Subject: Flux-free soldering oven, 24 a year

We equip packaging lines for makers of power semiconductors. They want to solder dies and copper clips to lead frames without flux, so we need an in-line vacuum reflow oven that works with formic acid vapour. We expect to sell 24 a year.

Lead frames arrive on carriers of our 100 × 280 × 5 mm format, on a conveyor 950 mm above the floor. Please design a set of carriers too. They leave in our standard magazine: 112 × 285 × 335 mm, 20 slots at 15 mm pitch. Loose dies and clips must stay put. Whatever holds them has to go on, come off and return without an operator.

We need 50 carriers an hour, solder temperatures up to 350 °C, at most 5 K difference across a lead frame, and 50 Pa during soldering. Hot lead frames must not meet room air, and carriers must leave below 60 °C.

There is room for 4.0 × 2.7 m, 2.0 m high, with everything shut. The floor takes 2,000 kg, and the machine must pass a doorway of 1.2 × 2.1 m in sections. The hall is at 20 to 28 °C and people work beside the machine. They must not reach moving parts, and a hot oven must stay locked. Treated exhaust may hold at most 5 ppm of acid.

Services are 380 V three-phase with neutral, fused at 40 A; nitrogen at 0.6 MPa on a KF25 flange (ISO 2861); air at 0.6 MPa and water at 20 °C on 10 mm hose; and 100 mm extraction ducts.

Works cost should stay under 150,000 euros. The maker is a special-machine builder with machining, sheet metal, welding and assembly, and has the usual subcontractors for castings, forgings, mouldings, extrusions, ceramics, heat treatment, plating and electronics.

# The design

## What 50 carriers an hour means

One carrier every 72 s. Each must be preheated, reduced in acid vapour, melted under vacuum, frozen and cooled. A copper plate that heats a carrier evenly weighs about 3.4 kg. Warming it by 300 K with 3 kW takes 3.4 × 385 × 300 / 3,000 = 131 s, so one chamber that heats and cools is too slow. The plates must hold their temperatures while the carriers move.

That gives seven stations: two open preheat plates, three chambers (acid, melting, freezing) and two open cold plates.

| Choice | Taken | Rejected, and why |
|---|---|---|
| Floor plan | Oven behind, load and unload cabins in front | In a row: 2,980 + 2 × 1,080 = 5,140 mm, over the 4.0 m |
| Transport | Walking beam | A belt would have to cross every chamber's seal |
| Chamber closing | Lid that lifts off a tub | Doors at both ends need two seals per chamber |
| Acid feed | Vaporiser that draws from a vented container | A nitrogen bubbler puts the acid container under pressure |
| Taking covers off | Two-axis gantry | A second robot adds axes that a straight move doesn't need |

A perforated cover jig is to hold dies and clips down. A robot lays it on, the gantry lifts it off, and a return conveyor between the cabins brings it back.

## Getting the beam out of the vacuum

Stations are 350 mm apart and tubs 200 mm wide, which leaves 150 mm between them. The beam's fingers are 114 mm wide, so they park there with 18 mm on each side while the lids are shut. Eight finger pairs serve seven stations and a lifter at each end.

Carriers overhang the 250 mm plates by 15 mm at each end, and the fingers reach 12 mm under them. Two eccentrics of 10 mm throw lift the beam by 20 mm. The load of 320 N needs at most 320 × 0.010 = 3.2 N m; the geared motor gives 11 N m.

A ball screw of 10 mm lead drives the travel. With 1.27 N m and 90% efficiency it pushes 2π × 1.27 × 0.9 / 0.010 = 718 N. The magazine elevator uses the same screw, supports and guides, which saves design and stock.

At rated speeds, lids, lift and travel take 2 + 2 + 2.8 = 6.8 s a beat. About 65 s remain for the process.

## Chambers and lids

Air presses each lid down with about 180 × 360 mm × 0.1 MPa = 6.5 kN. The 15 mm roof spans 160 mm and sees roughly 0.5 × 0.1 × 160² / 15² = 6 MPa. 316L yields above 100 MPa even when hot, so strength isn't critical.

The 5.33 mm seal cord lies in a groove 4 mm deep, which squeezes it by 25% until metal meets metal. The groove's mouth is 4.8 mm wide, so the cord stays in when the lid rises.

The lid lifts 75 mm. A raised cover jig then passes more than 20 mm below the lid's edge. The 63 mm cylinders stand below the deck, away from the work. Each pulls its lid down with 1,400 N, and two props between bed and deck share the reaction with the frame.

A chamber holds about 5.5 l. One dry pump of 100 m³/h (27.8 l/s) serves all three through separate valves. Pumping to 50 Pa would take 5.5 / 27.8 × ln 2,026 = 1.5 s at full speed; the pipes will lengthen that.

## Hot plates in a vacuum

Without gas, a loose heater passes little heat. The tubular heater is therefore brazed into the plate. Copper spreads the heat, and nickel protects it from acid.

At 400 °C even a black plate would radiate only 0.75 kW. A carrier and its jig take up about 150 kJ every 72 s, or 2.1 kW shared by four plates, so 3 kW is ample. Heaters of 4.5 kW would put 2 × 20.5 + 3.5 = 44.5 A on one phase, over the 40 A fuse.

The plate grows 1.4 mm between its two screws, so one screw sits in a slot. The chambers' steatite standoffs, 74 mm long, pass about 8 W each at 350 K difference; stainless ones would pass about six times that.

## Keeping acid in and air out

The 5 l container stands in a 5.8 l tray. Vapour goes to the first two chambers through 0.5 mm orifices. The hoses are unheated. Acid condenses at about 45 mbar at 20 °C, and I estimate the hoses stay under 30 mbar; this needs testing. Nitrogen sweeps them before a lid lifts.

Pump exhaust passes a heated platinum catalyst on its way to the extraction. A closed hood over all stations receives 400 l/min of nitrogen.

## Materials and processes at 24 a year

This volume pays for no moulds or press tools. Most shapes come from laser, brake, saw and mill.

| Pieces | Material | Process | What it asks of the shape |
|---|---|---|---|
| Oven and cabin frames | S235 tube 50 × 50 × 3 | Saw, weld, powder coat | Pads skimmed level after welding |
| Oven deck, drive bed | Aluminium tooling plate, 15 mm | Portal mill | Flat plates, holes and slots |
| Cabin decks | S235, 15 mm | Laser, drill | Flat outline |
| Panels, hoods | DC01, mostly 1.5 and 2 mm | Laser, brake or roll, powder coat | Relieved folds |
| Chamber tubs, lids | 316L | Mill from plate, electropolish | Corner radii for the cutter |
| Hot and cold plates | Copper | Mill, braze, nickel plate | Grooves open from below |
| Standoffs | Steatite | Extrude, fire, grind | Plain tubes |
| Saddles, yokes, brackets | 6061-T6 | Mill, anodise | Few set-ups |
| Beams, fingers | 304 | Saw, laser, weld | Only the nests are milled |
| Stand, unloader frame | 6063-T6 slotted profile | Saw, tap | Screwed joints |
| Carriers; cover jigs | Graphite; titanium | Mill; laser | Shallow nest; plain slots |

In steel, the oven deck and bed would weigh about 260 kg more and use nearly all the floor allowance. Milling a tub turns a 49 kg blank into about 21 kg. I accept that, because it leaves no weld seams in the walls.

Robot, linear actuators, cylinders, pump, valves, heaters, guides and most controls are bought. The robot reaches 650 mm; its farthest hand-over lies 546 mm from its base.

## Order of assembly

1. Weld and coat the oven frame.
2. Build the beam drive and lid cylinders on the bed, and slide it in from the end.
3. Fit lid rods, vacuum manifold, props, and the deck with tubs and plates; then lay the oven's hoses and cables.
4. Set cabin bases, bridge, stand and unloader; add conveyors, robot and gantry.
5. Fit beams and lids, then the gas cabinet and most of the remaining hoses and cables.
6. Cover the oven, fit the console and its cables, lower the cabin hoods, and hang their doors last.

## Check against the brief

| Target | Verdict |
|---|---|
| 50 carriers an hour | To be tested; moves take 6.8 s of 72 s |
| 350 °C, within 5 K | To be tested; the overhanging carrier ends are the risk |
| 50 Pa | To be tested |
| No room air on hot frames | To be tested; the hood keeps about 7,000 mm² of gaps |
| Out below 60 °C | To be tested; three water-cooled stations |
| Acid at most 5 ppm | To be tested |
| 4.0 × 2.7 × 2.0 m | Met: 3.62 × 2.37 × 1.79 m |
| 2,000 kg | Met by estimate: about 1,700 kg dry |
| Doorway, 1.2 × 2.1 m | Met: the widest section, a cabin, is about 0.84 m deep; the highest, the gas cabinet, 1.79 m |
| 40 A | Met: 2 × 13.6 + 3.5 = 30.7 A on the fullest phase |
| Carrier, magazine, 950 mm track, service connections | Met: 100 × 280 × 5 mm; 112 × 285 × 335 mm, 20 slots at 15 mm; belts at 950 mm; KF25, 10 mm hose, 100 mm collars |
| Dies and clips stay put | Not shown: the jig has six plain 70 × 22 mm windows, and its hold-downs must be drawn to the buyer's lead frame |
| No reach to moving parts | Not yet met: guards, baffles and door interlocks are fitted, but the flap over the return conveyor still needs a switch or a keyed lock |
| Hot oven locked | Met by calculation: a 500 N magnet would resist only about 420 N at the knobs, and two hands can pull with 1,400 N. That puts 1,400 × 500 / 420 = 1,670 N on the locks, and either one alone holds 3,000 N. The hood rib's 30 × 6 mm leg sees 1,670 × 50 / 900 = 93 MPa; S235 yields at 235. Springs drive their bolts, and only current withdraws them. One lock sits near each end, because the long hood twists |
| 150,000 euros | Not costed; quotes and shop hours must be added up before release. Served by one pump, the gantry, the shared screw axis and the lack of moulds and press tools |

Trade-offs I accept:
- The unloader holds one magazine, so someone changes it every 24 minutes.
- The unload cabin's door opens only 40°, because the unloader stands in front of it.
- A hall below 20 °C would bring the acid hoses closer to condensing.

Still open:
- The lid seals and heater couplings use FKM near hot plates; their temperatures must be measured. Above about 200 °C, or if the acid swells them, they must become FFKM.
- The left hood lock stands 120 mm in front of a hot plate; its temperature must be measured too, and a heat shield added if the switch can't bear it.

design.py (build123d, millimetres) builds the pieces and their assembly, and ends with product, the parts list, where each made piece names the folder of its shop programs. Part 1 of 11:

FILE: design.py
"""Formic acid vacuum reflow line: infeed, load cabin, oven, unload cabin, jig return bridge, magazine unloader and gas cabinet."""

import functools
import math
from collections import defaultdict
from contextlib import contextmanager
from dataclasses import dataclass, replace
from itertools import pairwise

from build123d import *


# A span is a pair (from, to).
def about(size, middle=0):
    return middle - size / 2, middle + size / 2


def onward(start, length):
    return start, start + length


def inset(span, by):
    return span[0] + by, span[1] - by


def mid(span):
    return (span[0] + span[1]) / 2


def spaced(count, pitch, middle=0):
    return [middle + (k - (count - 1) / 2) * pitch for k in range(count)]


# ==== Sizes ====
# x runs from the middle of the bridge, y back from the cabins' fronts.
SKIN, SHELL = 1.5, 2  # panels; welded hoods
LIP, SEAM = 15, 2  # a panel's fold; the gap round a door
LONG_FOLD_R = 3  # inside radius of the longest folds
TUBE, TUBE_WALL = 50, 3  # welded frames
PAD, DECK_T, DECK_Z = 12, 15, 870  # every deck lies on pads, at one height
FRAME_TOP = DECK_Z - DECK_T - PAD
TRACK_X, TRACK_Z = 1400, 950  # infeed on the left, outfeed on the right
RETURN_Y, RETURN_Z = 400, 926  # track of the cover jigs
CARRIER, CARRIER_NEST, JIG = (100, 280, 5), 1, (90, 250, 6)
KF_D, KF_RECESS, KF_RIM, KF_WEB, KF_LENGTH, KF_NECK = 40, 26.2, 3, 3.9, 20, 28  # KF25, ISO 2861
PIPE_D, PIPE_WALL, PIPE_BEND = 25, 1.5, 50
PRESS = 0.01  # interference of a pressed seat

PALE, GREY, ORANGE, BLACK = "#bfc1c6 paint", "#8b8c8d paint", "#98402a paint", "#292929 paint"
OVEN_GREY, CABINET_GREY, SLATE, WHITE = "#a2a4a9 paint", "#b2b4b8 paint", "#55565a paint", "#e4e4e4 paint"
SHEET, STEEL, ALLOY, STAINLESS, ACID_PROOF = "steel DC01", "mild steel S235", "aluminium 6061-T6", "stainless steel 304", "stainless steel 316L"
PLATE, PROFILE, ALLOY_SHEET = "aluminium tooling plate", "aluminium 6063-T6", "aluminium 5052-H32"

CAP, BUTTON, SUNK, GRUB = "ISO4762", "ISO7380", "ISO10642", "ISO4026"
SCREW_NAMES = {CAP: "Cap screw", BUTTON: "Button screw", SUNK: "Countersunk screw", GRUB: "Set screw"}
SCREW_FINISH = {CAP: "stainless steel", BUTTON: "blackened steel", SUNK: "stainless steel", GRUB: "blackened steel"}
PITCH = {3: 0.5, 4: 0.7, 5: 0.8, 6: 1, 8: 1.25, 10: 1.5, 12: 1.75, 16: 2, 20: 2.5}
CLEARANCE = {3: 3.4, 4: 4.5, 5: 5.5, 6: 6.6, 8: 9, 10: 11}
CAP_HEAD = {3: 5.5, 4: 7, 5: 8.5, 6: 10, 8: 13, 10: 16}
BUTTON_HEAD = {3: 5.7, 4: 7.6, 5: 9.5, 6: 10.5, 8: 14}
# Threads for feet, eye bolts, fittings and sensors: diameter, pitch
M4, M5, M6, M8, M10, M12, M16, M20 = ((d, PITCH[d]) for d in (4, 5, 6, 8, 10, 12, 16, 20))
WATER_THREAD, GAS_THREAD, GAUGE_THREAD, REGULATOR_THREAD = (8, 1), (10, 1), (14, 1.5), (16, 1.5)
SENSOR_THREAD, OXYGEN_THREAD, LEVEL_THREAD, FEED_THREAD = (12, 1), (18, 1.5), (20, 1.5), (32, 1.5)

# Ball screw axis of the beam and the elevator: x along the travel, z above the mounting plate
AXIS_STROKE, SCREW_LEAD, AXIS_HEIGHT = 350, 10, 80
RAIL_LENGTH, RAIL_PITCH, SADDLE_LENGTH, SADDLE_Z = 560, 120, 200, (30, 50)
BUMPER_H, SUPPORT_T, OVERTRAVEL = 5, 20, 5  # the beam can run so far past either end of its step
SUPPORT_X = (AXIS_STROKE + SADDLE_LENGTH) / 2 + BUMPER_H
NUT_FACE, MOTOR_FACE, COUPLING_START, COUPLING_LENGTH, SHAFT_FLAT = -80, -357, 13.5, 35, 0.5
ROD_D = 20  # guide rods
NUT_D, MOTOR_PILOT = 28, 50
TRAVEL_CASE, LIFT_CASE, ELEVATOR_CASE, BELT_CASE = (60, 110), (60, 195), (60, 145), (40, 75)  # motors: frame, length
SCREW_BEARING, CAM_BEARING, CAM_RING, ROLLER_BEARING = (28, 12, 8), (42, 20, 12), (80, 50, 16), (16, 8, 5)  # 6001, 6004, 6010, 688: outside, bore, width
SLOTTED = {30: (2.2, 9, 16.5), 50: (4, 13, 20)}  # profile size: lip, depth and inner width of its 8 slot
HINGE_R, HINGE_LEAF, HINGE_HOLES = 6, 4, (26, 30)  # butt hinge: knuckle, leaf, holes from the axis and apart

# Oven
OVEN_X, OVEN_Y, OVEN_FOOT, OVEN_PANEL_Z = about(2740), (860, 1560), 115, (130, 853)
OVEN_MID, OVEN_DECK_X = mid(OVEN_Y), about(2980)
OVEN_FEET_X = [-1305, *spaced(5, 547), 1305]
OVEN_HOOD_X, OVEN_HOOD_Z, OVEN_HOOD_R, OVEN_HOOD_OPEN = about(2306), (975, 1170), 50, 60
HOOD_GAP, KNOB_X, KNOB_Z, PULL_X, PULL_Z = 8, (-58, 205), 1073, 8, (1008, 1036)
# Inside the oven
SEAL_W, SEAL_WALL, COAMING_T, COAMING_LIP = 12, 0.8, 3, 20
POST_SLOT, SLOT_SEAL_LAP, SLOT_SEAL_T, SLOT_SEAL_GRIP, SLIT, SEAM_STRIP = (AXIS_STROKE + 40, 32), 10, 1.5, 0.5, 0.6, (10, 5)
MOUTH_W, MOUTH_TOP, MOUTH_PLUG_T, CURTAIN_T, CURTAIN_LAP = 124, 980, 10, 1, 10  # where a conveyor enters the hood
SERVICE_BOX = (-1164, 1438, 1020)  # its corner in the left end cover
OVEN_BAY, OVEN_PAD_PITCH, BED_W, BED_Z, FOOT_PAD = 1060, 400, 500, 420, (46, 38)
STATIONS = spaced(7, AXIS_STROKE)
CHAMBERS, HEATED = STATIONS[2:5], STATIONS[:4]
WORK_Z, HOT_PLATE, PLATE_GROWTH, PLATE_RECESS = 980, (110, 250, 16), 2, 11  # between its screws a plate grows 1.4 at 400 C
DISC_STACK = (10, 1.8)  # three disc washers 10 x 5.2 x 0.4 in series, as fitted: 2.1 high when free, 1.2 when flat
ELEMENT, ELEMENT_BEND, ELEMENT_PITCH, ELEMENT_Y, COLD_END_PITCH, BRAZE_GAP = 8, 12, 26, (-99, 108), 12, 0.05  # square tubular heater
HEATER_STEM_Z, SHEATH_D, SHEATH_DEPTH, SHEATH_BACK = (818, 945), 3, 13, 8  # the sheath is the thermocouple's
LEAD_FLAT = (5, 14)  # at the foot of the heater's stem: depth, height
CHAMBER, CHAMBER_WALL, RIM_Z, LID_TOP, LID_ROOF, LID_LIFT = (200, 380), 20, 950, 1015, 15, 75
LID_SPARE, OVERFLOW_BORE = 5, 7  # stroke that is left when a lid is shut
SEAL_CORD, SEAL_GROOVE, SEAL_ENTRY = 5.33, (9.4, 4), 10  # dovetail: floor, depth; the hole at which its cutter goes in
SEAL_FLANK = 60
VACUUM_Y, FEED_Y, GAUGE_X, PORT_LENGTH, STANDOFF_PITCH, STANDOFF_D = 65, -75, 50, 50, 220, 30
STEM_D, STEM_LENGTH, STEM_BORE, STEM_PITCH, PROBE_DEPTH = 25.4, 140, 7, 14, 10
PURGE_X, PURGE_Y, EYE_BOLT_PITCH, LIFTER_HOSE_X, OVEN_EXHAUST_Z = 620, 1400, 2440, 1300, 260
YOKE, LID_ROD_PITCH, LOW_YOKE_Z = (60, 570, 25), 530, 575
SADDLE_X, BEAM_PITCH, GUIDE_ROD_PITCH = 875, 430, 300
SCREW_Y, CAM_Y, TIE_Y = 25, -60, 90  # from the oven's middle
BEAM, BEAM_WALL, BEAM_Z, FINGER_Z, FINGER_NEST = (20, 40), 2, 965, (969, 974), 2
NEST = (CARRIER[0] + 4, CARRIER[1] + 4, 5)
THROW, CAM_COLLAR, CAM_HUB = 10, (56, 12), 26
CAM_TORQUE = 11  # N m: 0.64 through 20:1
HOOD_HINGE_PITCH, RIB_X, RIB_T, RIB_TONGUE = 1400, (-1129, -525, 525, 1129), 6, (930, 960)
HOOD_LOCK, HOOD_BOLT, HOOD_BOLT_Z, HOOD_BOLT_HOLE = (90, 40, 44), (12, 14), 25, 15  # bolt: diameter, stroke; its height over the deck; its hole in a rib
STRUT_FOOT, STRUT_HEAD, STRUT_EYE = (1470, 895), (1450, 1140), 20

# Cabins: the left one is drawn, and the right one is the same turned half round
CABIN_X, CABIN_Y = (-1225, -505), (0, 800)
HOOD_X, HOOD_TOP, HOOD_R = (-1585, -505), 1730, 90
FRAME_FOOT, FOOT_PLATE_T = 132, 15
PANEL_Z, BAND_Z, HOOD_FOOT = (FRAME_FOOT - SKIN, 687), (688.5, 748.5), 750
HOOD_PLAY = 2.5  # all round, as a hood is lowered over its frame
HOOD_ROOM_Y, LUG_FACE = inset(CABIN_Y, SHELL), CABIN_X[0] - 2 * HOOD_PLAY
BASE_X, BASE_Y = inset(CABIN_X, SHELL), inset(HOOD_ROOM_Y, HOOD_PLAY)
FRONT_PANEL_X, PANEL_SCREW_X = (-1206, -506), about(642, mid(CABIN_X))
PANEL_SCREW_Z, BAND_SCREW_Z, BAND_SLOT = 673, 728, 12
HANDLE, HANDLE_HOLE, HANDLE_Z, CABIN_HANDLE_PITCH, INNER_HANDLE_Y = (117, 58), (92, 36), 566, 480, 130
CASTER_AT, OUTER_FOOT_AT, INNER_FOOT_AT = (-1173, 80), (-1085, 80), (-542, 27)
CASTER_PLATE, CORNER_PLATE, LEDGE_REACH, LEDGE_W = (186, 120), 73, 62, 300
NOTCH_X, NOTCH_TOP = (-1565, LUG_FACE), 980  # the side conveyor runs in here
BAFFLE_W, BAFFLE_BACK, BAFFLE_FOOT, BAFFLE_GAP, BAFFLE_WAY, BAFFLE_WAY_X = 356, 94, 874, 5, 30, 155
DOOR_W, DOOR_Z, DOOR_PIVOT = 794, (982, 1644), 9.5  # the pivot lies so far behind the face and under the top edge
DOOR_T, DOOR_LIP, DOOR_FOLD_R, SHEET_DOOR_LIP, ARMATURE = 3, 14, 4, 13, 12
DOOR_AXIS_Z = DOOR_Z[1] - DOOR_PIVOT
WINDOW_W, WINDOW_Z, WINDOW_R = 636, (1098, 1527), 45
PANE_T, PANE_LAP = 4, 12
DOOR_HINGE_PITCH, HINGE_PLATE_W, HINGE_PLATE_Z = 482, 30, (-92, -DOOR_PIVOT)
LINTEL_Z, SILL_Z, SILL_X = (1650, 1680), (948, 978), inset(CABIN_X, 20)
HOOD_LUG, LUG_TAB = 120, (36, 40)
GUARD_T, GUARD_LIP, GUARD_TIE_X, GUARD_TIES, OUTFEED_TIE = 3, 70, -1310, (420, 290), (1275, 200)  # under the hood's overhang
SIDE_WINDOW_Y, SIDE_WINDOW_Z = (45, 755), (1050, 1600)
SIDE_LIGHT_Y, SIDE_LIGHT_Z, SIDE_HANDLE_Z = (110, 690), (1110, 1470), 1530
BUTTON_X, STOP_Z, START_Z, RESET_Z, BUTTON_HOLE = -575, 1577, 1495, 1443, 22.5
BUTTON_PLATE_W, BUTTON_PLATE_Z = 82, (1343, 1391, 1628)

# Bridge and console
BRIDGE_X, BRIDGE_Y, BRIDGE_TOP = about(1006), (240, 640), 945
BRIDGE_TUBE, BRIDGE_PLATE_T = 40, 10
BRIDGE_POST_X, BRIDGE_POST_Y = about(960), inset(BRIDGE_Y, SKIN + BRIDGE_TUBE / 2)
BRIDGE_FRAME_TOP = DECK_Z - BRIDGE_PLATE_T
BRIDGE_HANDLE_PITCH, APRON_SCREW_X, APRON_SCREW_Z = 780, spaced(3, 400), 846
FLAP_X, FLAP_LENGTH, FLAP_OPEN = (-420, 400), 285, 169
FLAP_AXIS, FLAP_ROD, FLAP_BLOCK = (0, 270, 952), 8, 14
VENT_FIELDS, VENT_SLOTS, VENT_ROWS = spaced(6, 130), spaced(10, 12), spaced(2, 62, 200)
POLE_AT, POLE_D, POLE_TOP, CONSOLE_YAW = (71, 590), 38, 1680, -30
POLE_WALL, COLLAR_SLIT, COLLAR_SEAT, SWIVEL_PIN, FLAP_PLAY = 2, 2, (-6, 24), 16, 0.2
POLE_SLOT, POLE_SLOT_Z, POLE_NOTCH, SLEEVE_BACK = (22, 60), 1370, (12, 6.5), 26
MONITOR, MONITOR_Z, MONITOR_REACH = (520, 310), 1485, 125
ARM_Z, ARM_REACH, COLLAR_D, COLLAR_H = (1122, 1165), 240, 56, 25
TRAY, TRAY_Z, TRAY_AHEAD = (462, 180), 1214, 35

# Conveyors and the infeed's stand
TRACK_RAIL, ROLLER_D, ROLLER_BODY, BELT, BELT_BED_T, FOOT_T, FOOT_BASE = (10, 45), 30, 31.75, (8, 1), 4, 20, 10
PICK_X, DROP_X = -1105, 800  # the jigs leave and join the return track
SIDE_ROLLERS, SIDE_FEET = (-420, 1400), (-330, 80, OVEN_MID + (CARRIER[1] + FOOT_T) / 2)
RETURN_ROLLERS, RETURN_FEET = (-1190, 890), (PICK_X - (JIG[0] + FOOT_T) / 2, 0, DROP_X)
BED_GROOVE, GROOVE_END, BED_PLAY, END_STOP_H, END_STOP_ASIDE = 2, 55, 0.4, 6, 22  # grooves: depth, from a roller; end stop: above the belts, from a rail
ROLLER_WAIST, ROLLER_PULLEY = 14, 13
COVER_STATION, EYE_Y, STOP_LIFT, LIFTER_STROKE, PLATFORM = RETURN_Y, 270, 10, 35, (66, 150, 6)
EYE_NOTCH, LIFTER_SENSOR_Y, JIG_SENSOR_X, SLOT_SENSOR_Z = (34, 4), 110, 100, 912.5  # the notch: length, corner
PUSHER_Y, PUSHER_Z, PUSHER_DIP, PUSHER_STROKE, PUSHER_GAP, PUSHER_NOSE = -355, 969, 7, 75, 7, (40, 20, 10)
STAND, STAND_PITCH, STAND_Y, STAND_FOOT = 30, 120, (-350, 170), 75
STAND_CROSS_Z, STAND_TIE_Z, STAND_CROSS_INSET = 167, 183, 45
# Robot in the load cabin, gantry in the unload cabin
ROBOT_AT, ROBOT_ARMS, ROBOT_ANGLES = (-915, 650), (450, 200), (199, 220)
ARM1_Z, ARM2_Z = (1040, 1098), (1143, 1361)
CONDUIT_BORE, CONDUIT_TOP, CONDUIT_BEND = 26, 1640, 130
CONDUIT_BASE, CONDUIT_ARM = (101, 1132), (-150, 1395)  # along the base and the outer arm, and high
QUILL_RANGE, GANTRY_LIFT_RANGE = [-90, 60], [-80, 20]
QUILL_Z, CUP_GRID, CUP_H, GRIPPER_T = 1022, (60, 224), 24, 12
GANTRY_X, GANTRY_Y, GANTRY_Z, GANTRY_POSTS, HOME_SENSOR_X = (590, 1465), 590, (1121, 1154), (625, 1140), 834
SLIDER_TOP, GANTRY_ARM_T = 1166, 12

UNLOADER_X, TOWER_Y, CHEST_BACK = (990, 1590), (-780, -420), -12
UNLOADER_BASE, TOWER_TOP, CHEST_TOP, POST = (108, 120), 1725, 855, 50
ROOF_T, CHEST_TOP_T, MULLION_X = 3, 10, 1215
UNLOADER_FEET, UNLOADER_CASTERS, UNLOADER_FOOT_Y = (1047, 1533), (1158, 1422), (-715, -130)
ELEVATOR_Z, ELEVATOR_GUIDES, ELEVATOR_BLOCKS, FORK_PITCH, FORK_T = 675, 200, 120, 120, 12
MAGAZINE, MAGAZINE_MOUTH, MAGAZINE_FOOT, SLOT_PITCH, SLOT_COUNT = (112, 285, 335), -447, 775, 15, 20
GAS_X, GAS_Y, GAS_Z = (-2015, -1515), (830, 1530), (85, 1765)
GAS_JAMB, GAS_FLOOR_T, GAS_FOOT_INSET = 45, 10, 57
LATCH_Z, LATCH_INSET, LATCH_TURN, LATCH_PEG, LATCH_PEG_R, LATCH_GRIP, STAY_LENGTH = 1120, 30, 90, 2.5, 8, 18, 100
EXHAUST_X, EXHAUST_D, EXHAUST_H = -1933, 100, 25
COLLAR_WALL, COLLAR_REACH, EXHAUST_HOSE_LAP = 4, 70, 35  # the collar reaches so far in
UNIONS = [(-1678, 841), (-1678, 386), (-1779, 386), (-1880, 386)]  # air, water in, condensate, water out
NITROGEN_X, NITROGEN_Y, NITROGEN_Z, WALL_STUB = -1793, 700, 1624, 30
PUMP_TOP, PUMP_PORTS = 265, (400, 335)  # its flanges: apart, high
VALVE_TOP, VALVE_LENGTH, VALVE_LEVER = 1007, 106, 150

# Vacuum line, acid supply and exhaust
VALVE_ARM, VALVE_STUB, POPPET_LIFT = 50, 80, 12
RISER, RISER_TURN, HANGER_X, HANGER_T, BRANCH_HOLE = (-1205, 1480, 895), 70, (-1110, mid(CHAMBERS[:2])), 10, 18
FORELINE_D, FORELINE_WALL, FORELINE_BEND, FORELINE_Z, HOSE_WAY = 27, 0.25, 60, 990, (46, 140)
GAS_SHELF_Z, GAS_SHELF_T, BOTTLE_AT, VAPORISER_AT = 1050, 3, (-1860, 1360), (-1640, 1150)
TANK_D, TANK_WALL, TANK_H, TANK_END, TANK_FLATS, TANK_MOUTH, TANK_LID_T, TANK_LEG = 140, 3, 200, (150, 24), 144, 100, 12, 40
TANK_SEAL, TANK_GROOVE, TANK_BOLTS, TANK_HEATER_PITCH, TANK_PORT_Z = (110, 3.53), (4.8, 2.7), 132, 30, 10
HEATER, HEATER_PLAY, TANK_FILL, VAPOUR_ORIFICE = (10, 100), 0.04, 75, 0.5  # filled so high, the tank holds 1.1 l
TANK_TRAY, TANK_TRAY_Y, TANK_LEG_X = (190, 235, 35), 47.5, 100
CANISTER_D, CANISTER_WALL, CATALYST_H, CANISTER_STUB, CANISTER_END_T, CANISTER_SPIGOT = 102, 2, 130, 15, 10, 15
CATALYST_D, MAT_T, SPIGOT_WALL = 92, 3.5, 6

# Nitrogen, air and water
FITTING = 18  # a push-in fitting stands out so far
FLOW_CONTROLLER_AT, PILOT_BLOCK_AT, DETECTOR_AT, ISLAND_AT = (-1920, 1090), (-1810, 1150), (-1660, 1480), (-1245, 1340)
GAS_BLOCK, GAS_BLOCK_AT, GAS_VALVE_PITCH, GALLERY_Z = (170, 36, 36), (-1755, 875), 34, 12
AIR_UNIT_Y, AIR_UNIT_DROP = 1130, 75
LACING, LACING_WALL = 25, 2  # bars to which hoses and cables are tied
OVEN_LACING_Z, GAS_LACING_X, GAS_LACING_Z = 515, -1585, (480, 885)  # the heights are their top faces
BRANCH_REACH = 250  # from a chamber to the tie at which its branch leaves the trunk
HOSE_TIES = (-1080, -960, -840, -720, *spaced(5, AXIS_STROKE / 2, -BRANCH_REACH), 260, 420, 580, 740, 900, 1060)
GROMMET_HOLE, DECK_WAY, SHELF_WAYS, TIE_MOUNT_H = 70, (-1280, 1478), (970, 1355), 15

# Electrics
SOCKET, TIE_BASE_H, MAINS_D = 10, 7, 20  # a round socket stands out so far; the mains cable
BACKPLATE_X, BACKPLATE_Z, BACKPLATE_T, ROW_X = about(990), (310, 795), 3, about(924)
HAT_RAIL, LOW_ROW, HIGH_ROW = (35, 27, 7.5, 1), 375, 625  # EN 60715: width, foot, height, sheet
DUCT, DUCT_WALL, DUCT_Z, SIDE_DUCT_X, MAINS_LAYER, EARTH_LAYER, CONTROL_LAYER = (40, 80), 2, (480, 770), 210, 24, 38, 58  # layers: from the backplate
BOARD, BOARD_CORNER, BOARD_LIFT, BOARD_HOLE, BOARD_POSTS = (320, 100, 1.6), 2, 20, 4, ((-155, 32, 155), (-30, 45))
BOARD_PLUGS, BOARD_PLUG_X = ("J2", "J3", "J4", "J5", "J6"), (-132, -70, -4, 66, 120)  # along the lower edge
BOARD_FEED_X, BOARD_RIBBON_AT = -103, (145, 14)
SERVO_LANE, SIGNAL_LANE, FEEDER_LANE = 400, 470, 530  # the cables run so far back on the floors
CABIN_EARTH_AT, BRIDGE_EARTH_AT, UNLOADER_EARTH_AT = (770, 345), (-70, 350), (1280, -200)
CABIN_TIES, BRIDGE_TIES, BRIDGE_FLOOR_T = spaced(3, 220), (-420, -270, -120, 30, 170, 300), 3
PLATE_TIES = (-990, -415, -320, 30)  # where each hot plate's cable leaves the power trunk
SIGNAL_TIES_LEFT, SIGNAL_TIES_RIGHT = (250, 75, -100, -275, -450, -615, -780, -940, -1100), (600, 780, 965, 1150)
CABLE_TUNNEL_X, CABLE_TUNNEL_Z, POWER_TRUNK_X, SIGNAL_TRUNK_X = (258, 458), (174, 274), 305, 410
POWER_BAR_Z, CABLE_WAY, WALL_WAY, WALL_SLOT, SHELF_CABLE_WAY, PLUG_HOLE, LEAD_HOLE = 192, (-1265, 960), (915, 897), (80, 46), (-1700, 1040), 28, 16
CABIN_WAY, CABIN_WAY_D, GANTRY_WAY, ROBOT_WAY_X, TIE_BASE_Z = (900, 170), 50, (1000, 655), 30, 1180
ISOLATOR_AT, GLAND_AT, GLAND_HOLE, UNLOADER_WAY = (FEEDER_LANE, 690), (690, 330), 32.5, (1320, 150, 250)  # the last: x in the chest, y in the cabin, z
FAN_AT, FAN_HOLE, HANDLING_ISLAND_AT = (-300, 243), 120, (-195, 325)
LOOP_Y, LOOP_TRAY_X, LOOP_TRAY_Z, LOOP_TRAY_TIES, LIFT_LOOP_AT = 646, (1060, 1480), 1000, (1300, 1180), (1040, 1105)


# ==== Features: each adds to, or cuts from, the part that is being built ====
X, Y, Z = Vector(1, 0, 0), Vector(0, 1, 0), Vector(0, 0, 1)
ORIGIN, HERE = (0, 0, 0), Location()
ADD, CUT, KEEP = Mode.ADD, Mode.SUBTRACT, Mode.INTERSECT


def grid(xs, ys, zs):
    xs, ys, zs = ([v] if isinstance(v, (int, float)) else v for v in (xs, ys, zs))
    return [(x, y, z) for x in xs for y in ys for z in zs]


def spots(xs, ys, zs):
    return [Pos(*point) for point in grid(xs, ys, zs)]


def aimed(at, way, x_dir=None):
    """The place at a point whose z axis lies along way."""
    return Plane(at, x_dir=x_dir or (Y if abs(way.X) > 0.9 else X), z_dir=way).location


def half_turn(x, y, z=0, axis=Z):
    return Pos(x, y, z) * Rot(*(axis * 180)) * Pos(-x, -y, -z)


def index(axis):
    return [abs(round(v)) for v in axis].index(1)


def across(axis, level):
    """The sketch plane square to an axis. Its u and v are y, z for X; x, z for Y; x, y for Z."""
    return (Plane.YZ.offset(level), Plane.XZ.offset(-level), Plane.XY.offset(level))[index(axis)]


def block(xs, ys, zs, mode=ADD, r=0, axis=Z):
    """A box between three spans, its edges along axis rounded to r."""
    spans = [sorted(span) for span in (xs, ys, zs)]
    start, end = spans.pop(index(axis))
    width, height = (b - a for a, b in spans)
    with BuildSketch(across(axis, start)) as section:
        with Locations(tuple(map(mid, spans))):
            if not r:
                Rectangle(width, height)
            elif 2 * r < min(width, height) - 0.01:
                RectangleRounded(width, height, r)
            else:
                SlotOverall(max(width, height), min(width, height), rotation=90 * (height > width))
    extrude(section.sketch, end - start, dir=axis, mode=mode)


def rod(d, length, at=ORIGIN, way=Z, mode=ADD):
    """A cylinder from a point, or from each of a list of points."""
    with Locations(*[aimed(point, way) for point in (at if isinstance(at, list) else [at])]):
        Cylinder(d / 2, length, align=(Align.CENTER, Align.CENTER, Align.MIN), mode=mode)


def bore(d, length, at=ORIGIN, way=Z):
    rod(d, length, at, way, CUT)


def tapped(size, depth, at=ORIGIN, way=Z):
    """A blind thread, and its core three pitches further."""
    d, pitch = size
    bore(d, depth, at, way)
    bore(d - pitch, depth + 3 * pitch, at, way)


def hexagon(flats, length, at=ORIGIN, way=Z, mode=ADD):
    with BuildSketch(Plane(aimed(at, way))) as section:
        RegularPolygon(flats / 2, 6, major_radius=False)
    extrude(section.sketch, length, mode=mode)


def outline(plane, points):
    """A closed sketch through corners (u, v) or (u, v, radius)."""
    with BuildSketch(plane) as section:
        Polygon(*[point[:2] for point in points], align=None)
        for u, v, *radius in points:
            if radius and radius[0]:
                fillet(section.vertices().sort_by_distance((u, v, 0))[0], radius[0])
    return section.sketch


def prism(points, axis, span, mode=ADD):
    extrude(outline(across(axis, min(span)), points), abs(span[1] - span[0]), dir=axis, mode=mode)


def turned(profile, at=ORIGIN, way=Z, mode=ADD):
    """A closed profile of (radius, height) revolved about way."""
    revolve(outline(Plane(aimed(at, way) * Plane.XZ.location), profile), Axis(at, way), mode=mode)


def port(at, way):
    """The mouth of a push-in fitting that stands on a point."""
    return aimed(Vector(at) + way * FITTING, way)


def push_in(hose, *mouths, reach=0):
    """Fittings for a hose of that diameter; the passage goes on by reach into what they stand on."""
    r = hose / 2
    for mouth in mouths:
        inward = carried(mouth, -Z)
        turned([(0, 0), (r + 2, 0), (r + 2, 2), (r + 1, 2), (r + 1, 4), (r + 2.5, 4), (r + 2.5, FITTING), (0, FITTING)], mouth.position, inward)
        bore(0.7 * hose, FITTING + reach, mouth.position, inward)


@dataclass(frozen=True)
class Outlet:
    """Where a cable ends on a piece. The mouth's z axis points out, and its x axis runs along the pins; pitch: of single wires."""

    by: str
    mouth: Location
    pitch: float = 0


def socket(by, at, way):
    """A round socket that stands on a point; by is its thread and its pins."""
    return Outlet(by, aimed(Vector(at) + way * SOCKET, way))


def sockets(*outlets):
    for outlet in outlets:
        rod(int(outlet.by.split()[0][1:]), SOCKET + 1, outlet.mouth.position, carried(outlet.mouth, -Z))


def tie_slots(points, along, span):
    """Pairs of slots through a level sheet; a cable tie goes round the bridge between them."""
    aside = Z.cross(along) * 9
    slots(*((10, 4) if along == X else (4, 10)), [(x + side * aside.X, y + side * aside.Y) for x, y, *_ in points for side in (-1, 1)], Z, span)


def slots(width, height, places, axis, span):
    """Round-ended slots through a sheet at places (u, v)."""
    with BuildSketch(across(axis, min(span))) as section:
        with Locations(*places):
            SlotOverall(max(width, height), min(width, height), rotation=90 * (height > width))
    extrude(section.sketch, abs(span[1] - span[0]), dir=axis, mode=CUT)


def box_tube(xs, ys, zs, axis, wall=TUBE_WALL):
    block(xs, ys, zs, r=2 * wall, axis=axis)
    block(*[span if k == index(axis) else inset(span, wall) for k, span in enumerate((xs, ys, zs))], CUT, wall, axis)


def bent_pipe(corners, radius=PIPE_BEND, outside=PIPE_D, inside=PIPE_D - 2 * PIPE_WALL):
    with BuildLine() as centre:
        FilletPolyline(*corners, radius=radius)
    with BuildSketch(Plane(corners[0], z_dir=Vector(corners[1]) - Vector(corners[0]))) as section:
        Circle(outside / 2)
        Circle(inside / 2, mode=CUT)
    sweep(section.sketch, centre.wire())


def folded(points, axis, span, t=SKIN):
    """Bent sheet. One face runs through the points, with the metal on its left; a third number is an inside radius other than t."""
    corners = [Vector(point[0], point[1]) for point in points]
    ways = [(b - a).normalized() for a, b in zip(corners, corners[1:])]
    face, back = [], []
    for point, corner, before, after in zip(points, corners, [ways[0], *ways], [*ways, ways[-1]]):
        turn, r = before.cross(after).Z, point[2] if len(point) > 2 else t
        radii = (0, 0) if abs(turn) < 1e-6 else (r + t, r) if turn > 0 else (r, r + t)
        behind = corner + Z.cross(before + after) * (t / (1 + before.dot(after)))
        face.append((corner.X, corner.Y, radii[0]))
        back.append((behind.X, behind.Y, radii[1]))
    prism(face + back[::-1], axis, span)


def panel(inward, level, us, vs, t=SKIN, r=None, **lips):
    """A sheet with its outer face at level. left, right, bottom, top: the depth of a lip folded inward there, or (depth, span) for a shorter one with reliefs."""
    normal, sign, r = index(inward), sum(inward), r or t
    u, v = (k for k in range(3) if k != normal)
    spans = {normal: (level, level + sign * t), u: us, v: vs}
    block(*[spans[k] for k in range(3)])
    for side, lip in lips.items():
        toward, along = (u, v) if side in ("left", "right") else (v, u)
        edge, into = (spans[toward][0], 1) if side in ("left", "bottom") else (spans[toward][1], -1)
        depth, span, relief = (*lip, t) if isinstance(lip, tuple) else (lip, inset(spans[along], r + t + 0.5), r + 2 * t)
        root = edge + into * (r + t + 0.5)
        notch = {**spans, toward: (edge, root), along: inset(span, -relief)}
        block(*[notch[k] for k in range(3)], CUT)
        line = [(root, level), (edge, level), (edge, level + sign * depth)]
        line = [(*(point[::-1] if toward > normal else point), r) for point in line]
        folded(line if (into * sign < 0) == (toward < normal) else line[::-1], (X, Y, Z)[along], span, t)


@dataclass(frozen=True)
class Screws:
    """A pattern of like screws. grip: what they pass through; sunk: depth of a counterbore; deep: reach of a thread that is tapped through."""

    kind: str
    d: int
    length: int
    grip: float
    places: list
    sunk: float = 0
    deep: float = 0

    def on(self, *frames):
        return replace(self, places=[frame * place for frame in frames for place in self.places])

    def ends(self):
        """Where a nut's face lies, its z axis pointing on along the screw."""
        return [place * Pos(0, 0, -self.grip) * Rot(180, 0, 0) for place in self.places]

    def reach(self):
        return self.deep or self.length + 2 * PITCH[self.d]

    def threads(self):
        return [thread(self.d, *[(place * Pos(0, 0, -z)).position for z in (self.grip, self.reach())]) for place in self.places]


def screws(kind, d, length, grip, way, points, along=None, **more):
    return Screws(kind, d, length, grip, [aimed(point, -way, along) for point in points], **more)


def thread(d, start, end, male=False, pitch=None):
    return {"male": male, "d": d, "pitch": pitch or PITCH[d], "from": listed(start), "to": listed(end)}


def listed(vector):
    return [round(v, 4) + 0 for v in vector]


def holes(*patterns):
    """The holes of screw patterns: counterbore or countersink, clearance through the grip, then the thread and its drilled core."""
    for row in patterns:
        clear, major, core = CLEARANCE[row.d] / 2, row.d / 2, round(row.d - PITCH[row.d] + 0.01, 1) / 2
        floor = row.reach() + 2 * PITCH[row.d]
        if row.kind == GRUB:
            mouth = [(0, row.sunk), (major, row.sunk)]
        elif row.kind == SUNK:
            mouth = [(0, 0), (1.12 * row.d, 0), (clear, clear - 1.12 * row.d)]
        elif row.sunk:
            recess = CAP_HEAD[row.d] / 2 + 0.5
            mouth = [(0, row.sunk), (recess, row.sunk), (recess, 0), (clear, 0)]
        else:
            mouth = [(0, 0), (clear, 0)]
        step = [(clear, -row.grip), (major, -row.grip)] if row.grip else []
        with BuildPart() as tool:
            turned([*mouth, *step, (major, -row.reach()), (core, -row.reach()), (core, -floor), (0, -floor)])
        with Locations(*row.places):
            add(tool.part, mode=CUT)


# ==== Parts list and order of work ====
PIECES, MAKERS, PLACES, BODIES = {}, {}, defaultdict(list), defaultdict(list, frame=[])
JOINS, BENCHES = [], [[]]


def piece(entry, name=None):
    def register(make):
        maker = functools.cache(make)
        maker.piece = name or make.__name__.removeprefix("make_").replace("_", " ").capitalize()
        PIECES[maker.piece] = entry if "bought" in entry else {"folder": maker.piece.lower().replace(" ", "_"), **entry}
        return MAKERS.setdefault(maker.piece, maker)

    return register


def made(material, finish=None, **more):
    return piece({"material": material, "finish": finish or material, **more})


def bought(what, finish=None, grams=None, **more):
    return piece({"bought": what, **({"finish": finish} if finish else {}), **({"grams": grams} if grams else {}), **more})


def carried(frame, way):
    return (frame * Pos(way)).position - frame.position


def within(frames, places):
    return [frame * place for frame in (frames if isinstance(frames, list) else [frames]) for place in places]


def copies(make, places, body):
    names = []
    for place in places if isinstance(places, list) else [places]:
        PLACES[make.piece].append(place)
        names.append(f"{make.piece}-{len(PLACES[make.piece])}")
    BODIES[body] += names
    return names


def every(*makers):
    return [f"{make.piece}-{number}" for make in makers for number, _ in enumerate(PLACES[make.piece], 1)]


def step(names, way):
    """way: the move that would take them out again, a list of such moves, or the word for what is formed in place."""
    if isinstance(way, str):
        how = {"in_place": way}
    elif isinstance(way, list):
        how = {"path": [listed(move) for move in way]}
    else:
        how = {"from": listed(way.normalized()), "travel": round(way.length, 1)}
    BENCHES[-1].append({"put": names[:], **(how if BENCHES[-1] else {})})


def put(make, places=HERE, way=Z * 100, body="frame", **joins):
    """One step: copies of a piece go to their places. weld=, glue=, press= ... name the copies that they are joined to where they touch."""
    names = copies(make, places, body)
    step(names, way)
    JOINS.extend((names[:], others[:], kind) for kind, others in joins.items())
    return names


def put_unit(parts, places=HERE, way=Z * 100, **joins):
    """One step for each bought unit of several parts, given as {piece: body}. The joins are those of the first part."""
    names = [copies(make, places, body) for make, body in parts.items()]
    for unit in zip(*names):
        step(list(unit), way)
    JOINS.extend((names[0][:], others[:], kind) for kind, others in joins.items())
    return names


def fasten(*patterns, body="frame", then=lambda at: []):
    """then: the further moves that free a screw at a point, where it can't come straight in."""
    for row in patterns:
        size = f"M{row.d}x{row.length}"
        make = piece({"bought": f"{row.kind} {size}", "finish": SCREW_FINISH[row.kind]}, f"{SCREW_NAMES[row.kind]} {size}")(functools.partial(make_screw, row.kind, row.d, row.length))
        ways = defaultdict(list)
        for place in row.places:
            moves = [carried(place, Z * (row.length + row.sunk + 2)), *then(place.position)]
            ways[tuple(tuple(listed(move)) for move in moves)].append(place)
        for moves, places in ways.items():
            put(make, places, list(moves) if moves[1:] else Vector(moves[0]), body)


@contextmanager
def group(name, way):
    """What is built aside and then goes in as one."""
    BENCHES.append([])
    yield
    steps = BENCHES.pop()
    BENCHES[-1].append({"group": name, "steps": steps})
    step([f"@{name}"], way)


def join(names, others, kind):
    JOINS.append((names, others, kind))


def place_of(copy):
    kind, _, number = copy.rpartition("-")
    return PLACES[kind][int(number) - 1]


def touching_joins():
    """The joins, pair by pair, of the copies that touch."""

    @functools.cache
    def placed(name):
        shape = place_of(name) * MAKERS[name.rpartition("-")[0]]()
        return shape, shape.bounding_box(optimal=False)

    def touch(first, second, gap=0.15):
        (a, box_a), (b, box_b) = placed(first), placed(second)
        return min(*(box_a.max - box_b.min), *(box_b.max - box_a.min)) > -gap and a.distance_to(b) < gap

    return [[a, b, kind] for names, others, kind in JOINS for a in names for b in others if touch(a, b)]


JOINTS, STOPS, COUPLES, LOOPS, FOLLOWERS, BENDS, DRIVES, TOOLS = [], [], [], [], [], [], [], []


def joint(name, kind, at, axis, span=None, on="frame", stops=(), **more):
    """A joint that moves the body of the same name. stops: the two copies that meet at each end of its range."""
    JOINTS.append({"name": name, "type": kind, "on": on, "moves": name, "at": listed(at), "axis": listed(axis), **({"range": span} if span else {}), **more})
    STOPS.extend({"joint": name, "at": end, "between": pair} for end, pair in zip(span or (), stops) if pair)


def drive(name, by, rated, peak, speed, brake=False):
    DRIVES.append({"joint": name, "by": by, "rated": rated, "peak": peak, "speed": speed, "brake": brake})


# ==== Standard parts ====
@functools.cache
def make_screw(kind, d, length):
    r, tip = d / 2, min(0.12 * d, 0.6)
    if kind == CAP:
        rim, top, key = CAP_HEAD[d] / 2, d, 0.8 * d
        head = [(r, 0), (rim, 0), (rim, 0.9 * top), (rim - 0.1 * d, top)]
    elif kind == BUTTON:
        rim, top, key = BUTTON_HEAD[d] / 2, 0.55 * d, 0.6 * d
        head = [(r, 0), (rim, 0), (rim, 0.15 * top), (0.8 * rim, 0.62 * top), (0.42 * rim, top)]
    elif kind == SUNK:
        top, key = 0, 0.6 * d
        head = [(r, -0.62 * d), (1.12 * d, 0)]
    else:
        top, key = 0, 0.5 * d
        head = [(r, 0)]
    with BuildPart() as part:
        turned([(0, -length), (r - tip, -length), (r, tip - length), *head, (0, top)])
        hexagon(key, 0.45 * d, (0, 0, top), -Z, CUT)
    return part.part


def nut(d, flats, height):
    with BuildPart() as part:
        hexagon(flats, height)
        turned([(d / 2, 0), (flats / 2, 0), (flats / 2 + 0.85 * height, height / 2), (flats / 2, height), (d / 2, height)], mode=KEEP)
    return part.part


def ring(outside, inside, length):
    with BuildPart() as part:
        rod(outside, length)
        bore(inside, length)
    return part.part


def levelling_foot(pad, rim, cone, d, height, locked_at=None):
    """locked_at: the height of the face that a lock nut bears on. Without a nut, the machine's weight holds the self-locking thread."""
    with BuildPart() as part:
        turned([(0, 0), (pad / 2, 0, 3), (pad / 2, rim, 3), (0.8 * d, cone), (d / 2, cone), (d / 2, height), (0, height)])
        hexagon(1.35 * d, 0.9 * d, (0, 0, cone))
        if locked_at:
            hexagon(1.5 * d, 0.9 * d, (0, 0, locked_at), -Z)
    return part.part


@made(STEEL, GREY)
def make_frame_pad():
    """Welded on the frame and skimmed level; a deck is screwed to it"""
    with BuildPart() as part:
        block(about(TUBE), about(TUBE), (0, PAD), r=2 * TUBE_WALL)
        bore(M10[0], PAD)
    return part.part


# ==== Guides, drives, hinges and profiles that several modules share ====
RAIL_SCREWS = screws(CAP, 5, 20, 9, -Z, grid(spaced(5, RAIL_PITCH), 0, 9), sunk=8.5, deep=25)
BLOCK_SCREWS = screws(CAP, 5, 25, 20, -Z, grid(about(36), about(32), SADDLE_Z[1]))
SUPPORT_SCREWS = screws(CAP, 8, 30, DECK_T, Z, grid(SUPPORT_X + SUPPORT_T / 2, about(30), -DECK_T))
NUT_SCREWS = screws(CAP, 5, 20, 10, X, grid(NUT_FACE - 10, about(27), about(27, AXIS_HEIGHT)))
NUT_BRACKET_SCREWS = screws(CAP, 6, 30, 20, Z, grid(NUT_FACE + 21, about(36), SADDLE_Z[0]))
MOTOR_SCREWS = screws(CAP, 5, 20, 8, X, grid(-8, about(49.5), about(49.5, AXIS_HEIGHT)), deep=24)
BRACKET_SCREWS = screws(CAP, 6, 30, DECK_T, Z, grid(7.5, about(46), -DECK_T))
BUSHING_SCREWS = screws(CAP, 5, 16, 8, -Z, grid(about(43), 0, 8))
AXIS_ENDS = [HERE, Rot(0, 0, 180)]
AXIS_LINE = (0, 0, AXIS_HEIGHT)
GUIDE = "linear guide size 20, rail 560, block with wipers and grease nipple"
BALL_SCREW = "ball screw 16 x 10, 625 long, flanged nut"
RAIL_SECTION = [(-10, 0), (10, 0), (10, 7), (7.5, 9.5), (7.5, 11.5), (10, 14), (10, 17.5), (-10, 17.5), (-10, 14), (-7.5, 11.5), (-7.5, 9.5), (-10, 7)]


@bought(GUIDE, "steel", 1240)
def make_guide_rail():
    with BuildPart() as part:
        prism(RAIL_SECTION, X, about(RAIL_LENGTH))
        holes(RAIL_SCREWS)
    return part.part


@bought(GUIDE, "steel", 300, threads=BLOCK_SCREWS.threads())
def make_guide_block():
    with BuildPart() as part:
        block(about(51), about(44), (4.6, SADDLE_Z[0]))
        block(about(77), about(42), (4.6, SADDLE_Z[0] - 1))
        prism([(y + math.copysign(0.03, y), z + 0.03) for y, z in RAIL_SECTION], X, about(78), CUT)
        holes(BLOCK_SCREWS)
    return part.part


@bought(BALL_SCREW, "steel", 900)
def make_ball_screw():
    end = SUPPORT_X + SUPPORT_T
    with BuildPart() as part:
        turned([(0, -end - 25), (5, -end - 25), (5, -end), (6, -end), (6, -SUPPORT_X), (8, -SUPPORT_X), (8, SUPPORT_X), (6, SUPPORT_X), (6, end), (0, end)], AXIS_LINE, X)
        block(onward(-end - 25, 18), about(10), onward(AXIS_HEIGHT + 5, -SHAFT_FLAT), CUT)
    return part.part


@bought(BALL_SCREW, "steel", 220)
def make_ball_nut():
    with BuildPart() as part:
        turned([(8.05, -10), (24, -10), (24, 0), (NUT_D / 2 - 0.02, 0), (NUT_D / 2 - 0.02, 42), (8.05, 42)], (NUT_FACE, 0, AXIS_HEIGHT), X)
        holes(NUT_SCREWS)
    return part.part


@made(ALLOY, "aluminium")
def make_nut_bracket():
    with BuildPart() as part:
        block(onward(NUT_FACE, 30), about(50), (SADDLE_Z[1], AXIS_HEIGHT + 25))
        bore(NUT_D, 30, (NUT_FACE, 0, AXIS_HEIGHT), X)
        holes(NUT_SCREWS, NUT_BRACKET_SCREWS)
    return part.part


@made(ALLOY, "aluminium")
def make_screw_support():
    with BuildPart() as part:
        block(onward(SUPPORT_X, SUPPORT_T), about(50), (0, AXIS_HEIGHT + 25))
        bore(SCREW_BEARING[0] - PRESS, SCREW_BEARING[2], (SUPPORT_X, 0, AXIS_HEIGHT), X)
        bore(24, SUPPORT_T, (SUPPORT_X, 0, AXIS_HEIGHT), X)
        holes(SUPPORT_SCREWS)
    return part.part


@bought("BEARING 6001")
def make_screw_bearing_outer():
    return ring(SCREW_BEARING[0], 17.2, SCREW_BEARING[2])


@bought("BEARING 6001")
def make_screw_bearing_inner():
    return ring(17.1, *SCREW_BEARING[1:])


@bought("FOOT 16x5")
def make_end_bumper():
    with BuildPart() as part:
        rod(16, BUMPER_H, way=-Z)
    return part.part


@made(ALLOY, "aluminium")
def make_motor_bracket():
    """The motor's flange lies on x = 0."""
    with BuildPart() as part:
        block((0, 15), about(70), (0, AXIS_HEIGHT + 35))
        bore(MOTOR_PILOT, 15, AXIS_LINE, X)
        holes(MOTOR_SCREWS, BRACKET_SCREWS)
    return part.part


def motor_socket(size, length, z, way):
    """One socket near the tail takes windings, brake and encoder."""
    return socket("M17 9", Vector(15 - length, 0, z) + way * (size / 2), way)


def motor_case(size, length, pilot, shaft, z, row, outlet):
    with BuildPart() as part:
        block((-length, 0), about(size), about(size, z), r=3, axis=X)
        for y, corner in ((y, corner) for y in about(size) for corner in about(size, z)):
            block((-length, row.places[0].position.X), about(0.38 * size, y), about(0.38 * size, corner), CUT)
        rod(pilot - 0.04, 2.5, (0, 0, z), X)
        sockets(outlet)
        bore(shaft + 0.1, 23, (-20, 0, z), X)
        holes(row)
    return part.part


def motor_shaft(d, length, z):
    with BuildPart() as part:
        rod(d, length + 19.9, (-19.9, 0, z), X)
        block((12, length), about(d), onward(z + d / 2, -SHAFT_FLAT), CUT)
    return part.part


def hub_screws(d, screw, length, z, *bores):
    """A coupling's two set screws; each bears on the flat of a shaft."""
    xs = inset(onward(COUPLING_START, length), length / 6)
    return screws(GRUB, d, screw, 0, -Z, [(x, 0, z + size / 2 - SHAFT_FLAT + screw) for x, size in zip(xs, bores)], sunk=8)


def coupling(d, length, z, first, second, row):
    """Drawn from the motor's flange, like the motor."""
    r, third = d / 2, length / 3
    with BuildPart() as part:
        turned([(0, 0), (r, 0), (r, third), (r - 2, third), (r - 2, 2 * third), (r, 2 * third), (r, length), (0, length)], (COUPLING_START, 0, z), X)
        bore(first, length / 2, (COUPLING_START, 0, z), X)
        bore(second, length / 2, (COUPLING_START + length, 0, z), -X)
        holes(row)
    return part.part


SCREW_HUB_SCREWS = hub_screws(5, 8, COUPLING_LENGTH, AXIS_HEIGHT, 14, 10)


@bought("bellows coupling 30 x 35, bores 14 and 10", "aluminium", 50, threads=SCREW_HUB_SCREWS.threads())
def make_screw_coupling():
    return coupling(30, COUPLING_LENGTH, AXIS_HEIGHT, 14, 10, SCREW_HUB_SCREWS)


@bought("linear ball bushing 20 x 32 x 80 with oval flange and seals", "steel", 260)
def make_ball_bushing():
    with BuildPart() as part:
        block(about(56), about(34), (0, 8), r=17)
        rod(32, 80)
        bore(ROD_D + 0.03, 80)
        holes(BUSHING_SCREWS)
    return part.part


def cylinder_case(size, length, piston, piston_rod, stroke, *patterns):
    """A compact air cylinder on z = 0. Its piston, 8 thick."""
    with BuildPart() as part:
        block(about(size), about(size), (0, length), r=size / 10)
        bore(piston, stroke + 8, (0, 0, 5))
        bore(piston_rod + 0.06, length, (0, 0, 5))
        holes(*patterns)
    return part.part


def air_ways(hose, mouths, size, piston, stroke):
    """Two fittings on a cylinder's side y > 0: the lower one feeds the room under the piston, the upper one that above it. Each throttles the air that leaves."""
    channel = (size + piston) / 4
    push_in(hose, *mouths, reach=size / 2 - channel + 1.5)
    for mouth, z in zip(mouths, (6.5, stroke + 11.5)):
        turned([(0, 3), (2, 3), (2, 11), (4, 11), (4, 15), (0, 15)], mouth.position - Y * 11, -X)  # needle
        low, high = sorted((z, mouth.position.Z))
        bore(2.5, high - low + 3, (0, channel, low - 1.5))
        bore(2, channel, (0, 0, z), Y)


def piston_and_rod(piston, piston_rod, top, spare=0):
    """spare: the stroke that is left under the piston."""
    rod(piston - 0.06, 8, (0, 0, 5 + spare))
    rod(piston_rod, top - 5 - spare, (0, 0, 5 + spare))


def hinge_screws(side, length, sheet):
    """side: 1 in the fixed leaf, -1 in the moving one."""
    return screws(SUNK, 5, length, HINGE_LEAF + sheet, Y, grid(side * HINGE_HOLES[0], HINGE_R - HINGE_LEAF, about(HINGE_HOLES[1])), Z)


def hinge_back_screws(side, sheet=SKIN):
    """From inside, through the sheet into a tapped leaf."""
    return screws(BUTTON, 5, 10 if sheet > SHELL else 6, sheet, -Y, grid(side * HINGE_HOLES[0], HINGE_R + sheet, about(HINGE_HOLES[1])), Z, deep=sheet + HINGE_LEAF)


def fixed_leaf(row):
    with BuildPart() as part:
        block((HINGE_R + 0.5, 35), (HINGE_R - HINGE_LEAF, HINGE_R), about(50))
        block((0, 10), (HINGE_R - HINGE_LEAF, HINGE_R), about(23.8))
        rod(2 * HINGE_R, 23.8, (0, 0, -11.9))
        bore(6.06, 24, (0, 0, -12))
        holes(row)
    return part.part


def moving_leaf(row):
    with BuildPart() as part:
        block((-35, 0), (HINGE_R - HINGE_LEAF, HINGE_R), about(50))
        rod(2 * HINGE_R, 50, (0, 0, -25))
        block(about(2 * HINGE_R + 1), about(2 * HINGE_R + 1), about(24), CUT)
        rod(6, 24, (0, 0, -12))
        holes(row)
    return part.part


BUTT_HINGE, TAPPED_HINGE = "butt hinge 70 x 50, stainless, door leaf tapped M5", "rear-mount butt hinge 70 x 50, stainless, leaves tapped M5"


@bought(BUTT_HINGE, "stainless steel", 70)
def make_hinge_fixed_leaf():
    return fixed_leaf(hinge_screws(1, 12, SKIN))


@bought(BUTT_HINGE, "stainless steel", 75, threads=hinge_back_screws(-1).threads())
def make_hinge_moving_leaf():
    return moving_leaf(hinge_back_screws(-1))


@bought(TAPPED_HINGE, "stainless steel", 70, threads=hinge_back_screws(1).threads())
def make_tapped_fixed_leaf():
    return fixed_leaf(hinge_back_screws(1))


@bought(TAPPED_HINGE, "stainless steel", 75, threads=hinge_back_screws(-1).threads())
def make_tapped_moving_leaf():
    return moving_leaf(hinge_back_screws(-1))

def slotted_profile(size, length, at, way):
    """Aluminium profile with a slot in each side and a core for M8."""
    lip, depth, inner = SLOTTED[size]
    half = [(size / 2, 4.1), (size / 2 - lip, 4.1), (size / 2 - lip, inner / 2), (size / 2 - depth + inner / 2 - 4.5, inner / 2), (size / 2 - depth, 4.5)]
    with BuildSketch(Plane(aimed(at, way))) as section:
        RectangleRounded(size, size, 2)
        Circle(3.4, mode=CUT)
        with PolarLocations(0, 4):
            Polygon(*half, *[(u, -v) for u, v in half[::-1]], align=None, mode=CUT)
        if size > 40:
            with GridLocations(size - 15, size - 15, 2, 2):
                RectangleRounded(10, 10, 2, mode=CUT)
    extrude(section.sketch, length)


def slot_nut(size, d):
    _, depth, inner = SLOTTED[size]
    height, half = depth / 2 + 0.5, inner / 2 - 0.5
    with BuildPart() as part:
        prism([(-half, 0), (half, 0), (half, height - 3), (half - 3, height), (3 - half, height), (-half, height - 3)], X, about(16))
        bore(d, height)
    return part.part


@bought("slot nut M6 for 30 profile", "zinc steel", 7, threads=[thread(6, ORIGIN, (0, 0, 5))])
def make_stand_slot_nut():
    return slot_nut(30, 6)


@bought("slot nut M4 for 50 profile", "zinc steel", 14, threads=[thread(4, ORIGIN, (0, 0, 7))])
def make_switch_slot_nut():
    return slot_nut(50, 4)


@bought("slot nut M5 for 50 profile", "zinc steel", 14, threads=[thread(5, ORIGIN, (0, 0, 7))])
def make_panel_slot_nut():
    return slot_nut(50, 5)


@bought("slot nut M8 for 50 profile", "zinc steel", 13, threads=[thread(8, ORIGIN, (0, 0, 7))])
def make_plate_slot_nut():
    return slot_nut(50, 8)


# ==== Oven: frame and covers ====
OVEN = Pos(0, OVEN_MID, 0)
OVEN_TWICE = [HERE, half_turn(0, OVEN_MID)]
OVEN_FRAME_X, OVEN_FRAME_Y = inset(OVEN_X, SKIN), inset(OVEN_Y, SKIN)
OVEN_RAIL_Y = inset(OVEN_FRAME_Y, TUBE / 2)
OVEN_POST_X = sorted([*inset(OVEN_FRAME_X, TUBE / 2), *about(OVEN_BAY)])
OVEN_PAD_Y = about(OVEN_PAD_PITCH, OVEN_MID)
OVEN_FOOT_ROWS = (OVEN_FEET_X, OVEN_FEET_X[::3])
OVEN_FEET = [(x, y) for xs, y in zip(OVEN_FOOT_ROWS, OVEN_RAIL_Y) for x in xs]
COAMING_TOP = OVEN_HOOD_Z[0] - HOOD_GAP
HOOD_AXIS = Vector(0, OVEN_Y[1] + HINGE_R, mid((COAMING_TOP, OVEN_HOOD_Z[0])))
HOOD_HINGES = [aimed(HOOD_AXIS + X * x, -X, -Z) for x in about(HOOD_HINGE_PITCH)]
STRUT_LINE = Vector(0, *STRUT_HEAD) - Vector(0, *STRUT_FOOT)
STRUT_STROKE = (HOOD_AXIS + (Vector(0, *STRUT_HEAD) - HOOD_AXIS).rotate(Axis.X, -OVEN_HOOD_OPEN) - Vector(0, *STRUT_FOOT)).length - STRUT_LINE.length
STRUT_SEAT = RIB_X[-1] - RIB_T / 2
STRUT_BRACKETS = [Pos(STRUT_SEAT, STRUT_FOOT[0]), Pos(-STRUT_SEAT, STRUT_FOOT[0]) * Rot(0, 0, 180)]
END_COVER_X = (OVEN_DECK_X[0] + SKIN, OVEN_HOOD_X[0] - SEAM)
HOOD_LOCKS = [Pos(side * (RIB_X[-1] - RIB_T / 2 - SEAM), mid(RIB_TONGUE), DECK_Z) * Rot(0, 0, 90 - 90 * side) for side in (-1, 1)]  # beside the outer ribs
HOOD_LOCK_SOCKET, HOOD_LOCK_WAYS = socket("M12 5", (-55, 0, 0), -Z), [(place * Pos(-55, 0, 0)).position for place in HOOD_LOCKS]
HOOD_BOLT_FOOT = (-20 - HOOD_BOLT[1], 0, HOOD_BOLT_Z)  # behind a nose of 12 and a collar of 8
CARRIER_SENSOR_WAYS = [Vector(at) for at in grid(about(2 * LIFTER_HOSE_X), OVEN_MID + LIFTER_SENSOR_Y, DECK_Z)]
POST_SLOTS = grid(about(2 * SADDLE_X), about(BEAM_PITCH, OVEN_MID), DECK_Z)
MOUTHS = spots(about(2 * TRACK_X), OVEN_FRAME_Y[0], 0)
OVEN_COLLAR = aimed((OVEN_X[1], OVEN_MID, OVEN_EXHAUST_Z), X, -Z)
REED_WAYS = [Vector(side * (LIFTER_HOSE_X - 20), OVEN_MID + side * 30, DECK_Z) for side in (-1, 1)]

OVEN_DECK_SCREWS = screws(CAP, 10, 25, DECK_T, -Z, grid(OVEN_POST_X, OVEN_PAD_Y, DECK_Z))
BED_SCREWS = OVEN_DECK_SCREWS.on(Pos(0, 0, BED_Z - DECK_Z))
OVEN_PANEL_W = (OVEN_X[1] - OVEN_X[0]) / 2
OVEN_PANELS = spots(spaced(2, OVEN_PANEL_W), 0, 0)
OVEN_SCREW_Z = (OVEN_FOOT + 30, FRAME_TOP - TUBE / 2)
OVEN_PANEL_SCREWS = screws(BUTTON, 5, 10, SKIN, Y, grid(about(1000), OVEN_Y[0], OVEN_SCREW_Z))
OVEN_END_SCREWS = screws(BUTTON, 5, 10, SKIN, X, grid(OVEN_X[0], about(500, OVEN_MID), (OVEN_FOOT + TUBE / 2, OVEN_SCREW_Z[1])))
COAMING_SCREWS = screws(BUTTON, 5, 10, COAMING_T, -Z, grid(spaced(4, 700), OVEN_Y[0] + 30, DECK_Z + COAMING_T))
END_COVER_SCREWS = screws(BUTTON, 5, 10, SKIN, Y, grid((-1310, -1245, 1245, 1310), OVEN_Y[0], DECK_Z - DECK_T / 2)).on(*OVEN_TWICE)
HOOD_LOCK_SCREWS = screws(CAP, 5, 25, DECK_T, Z, grid((-80, -10), about(28), -DECK_T))
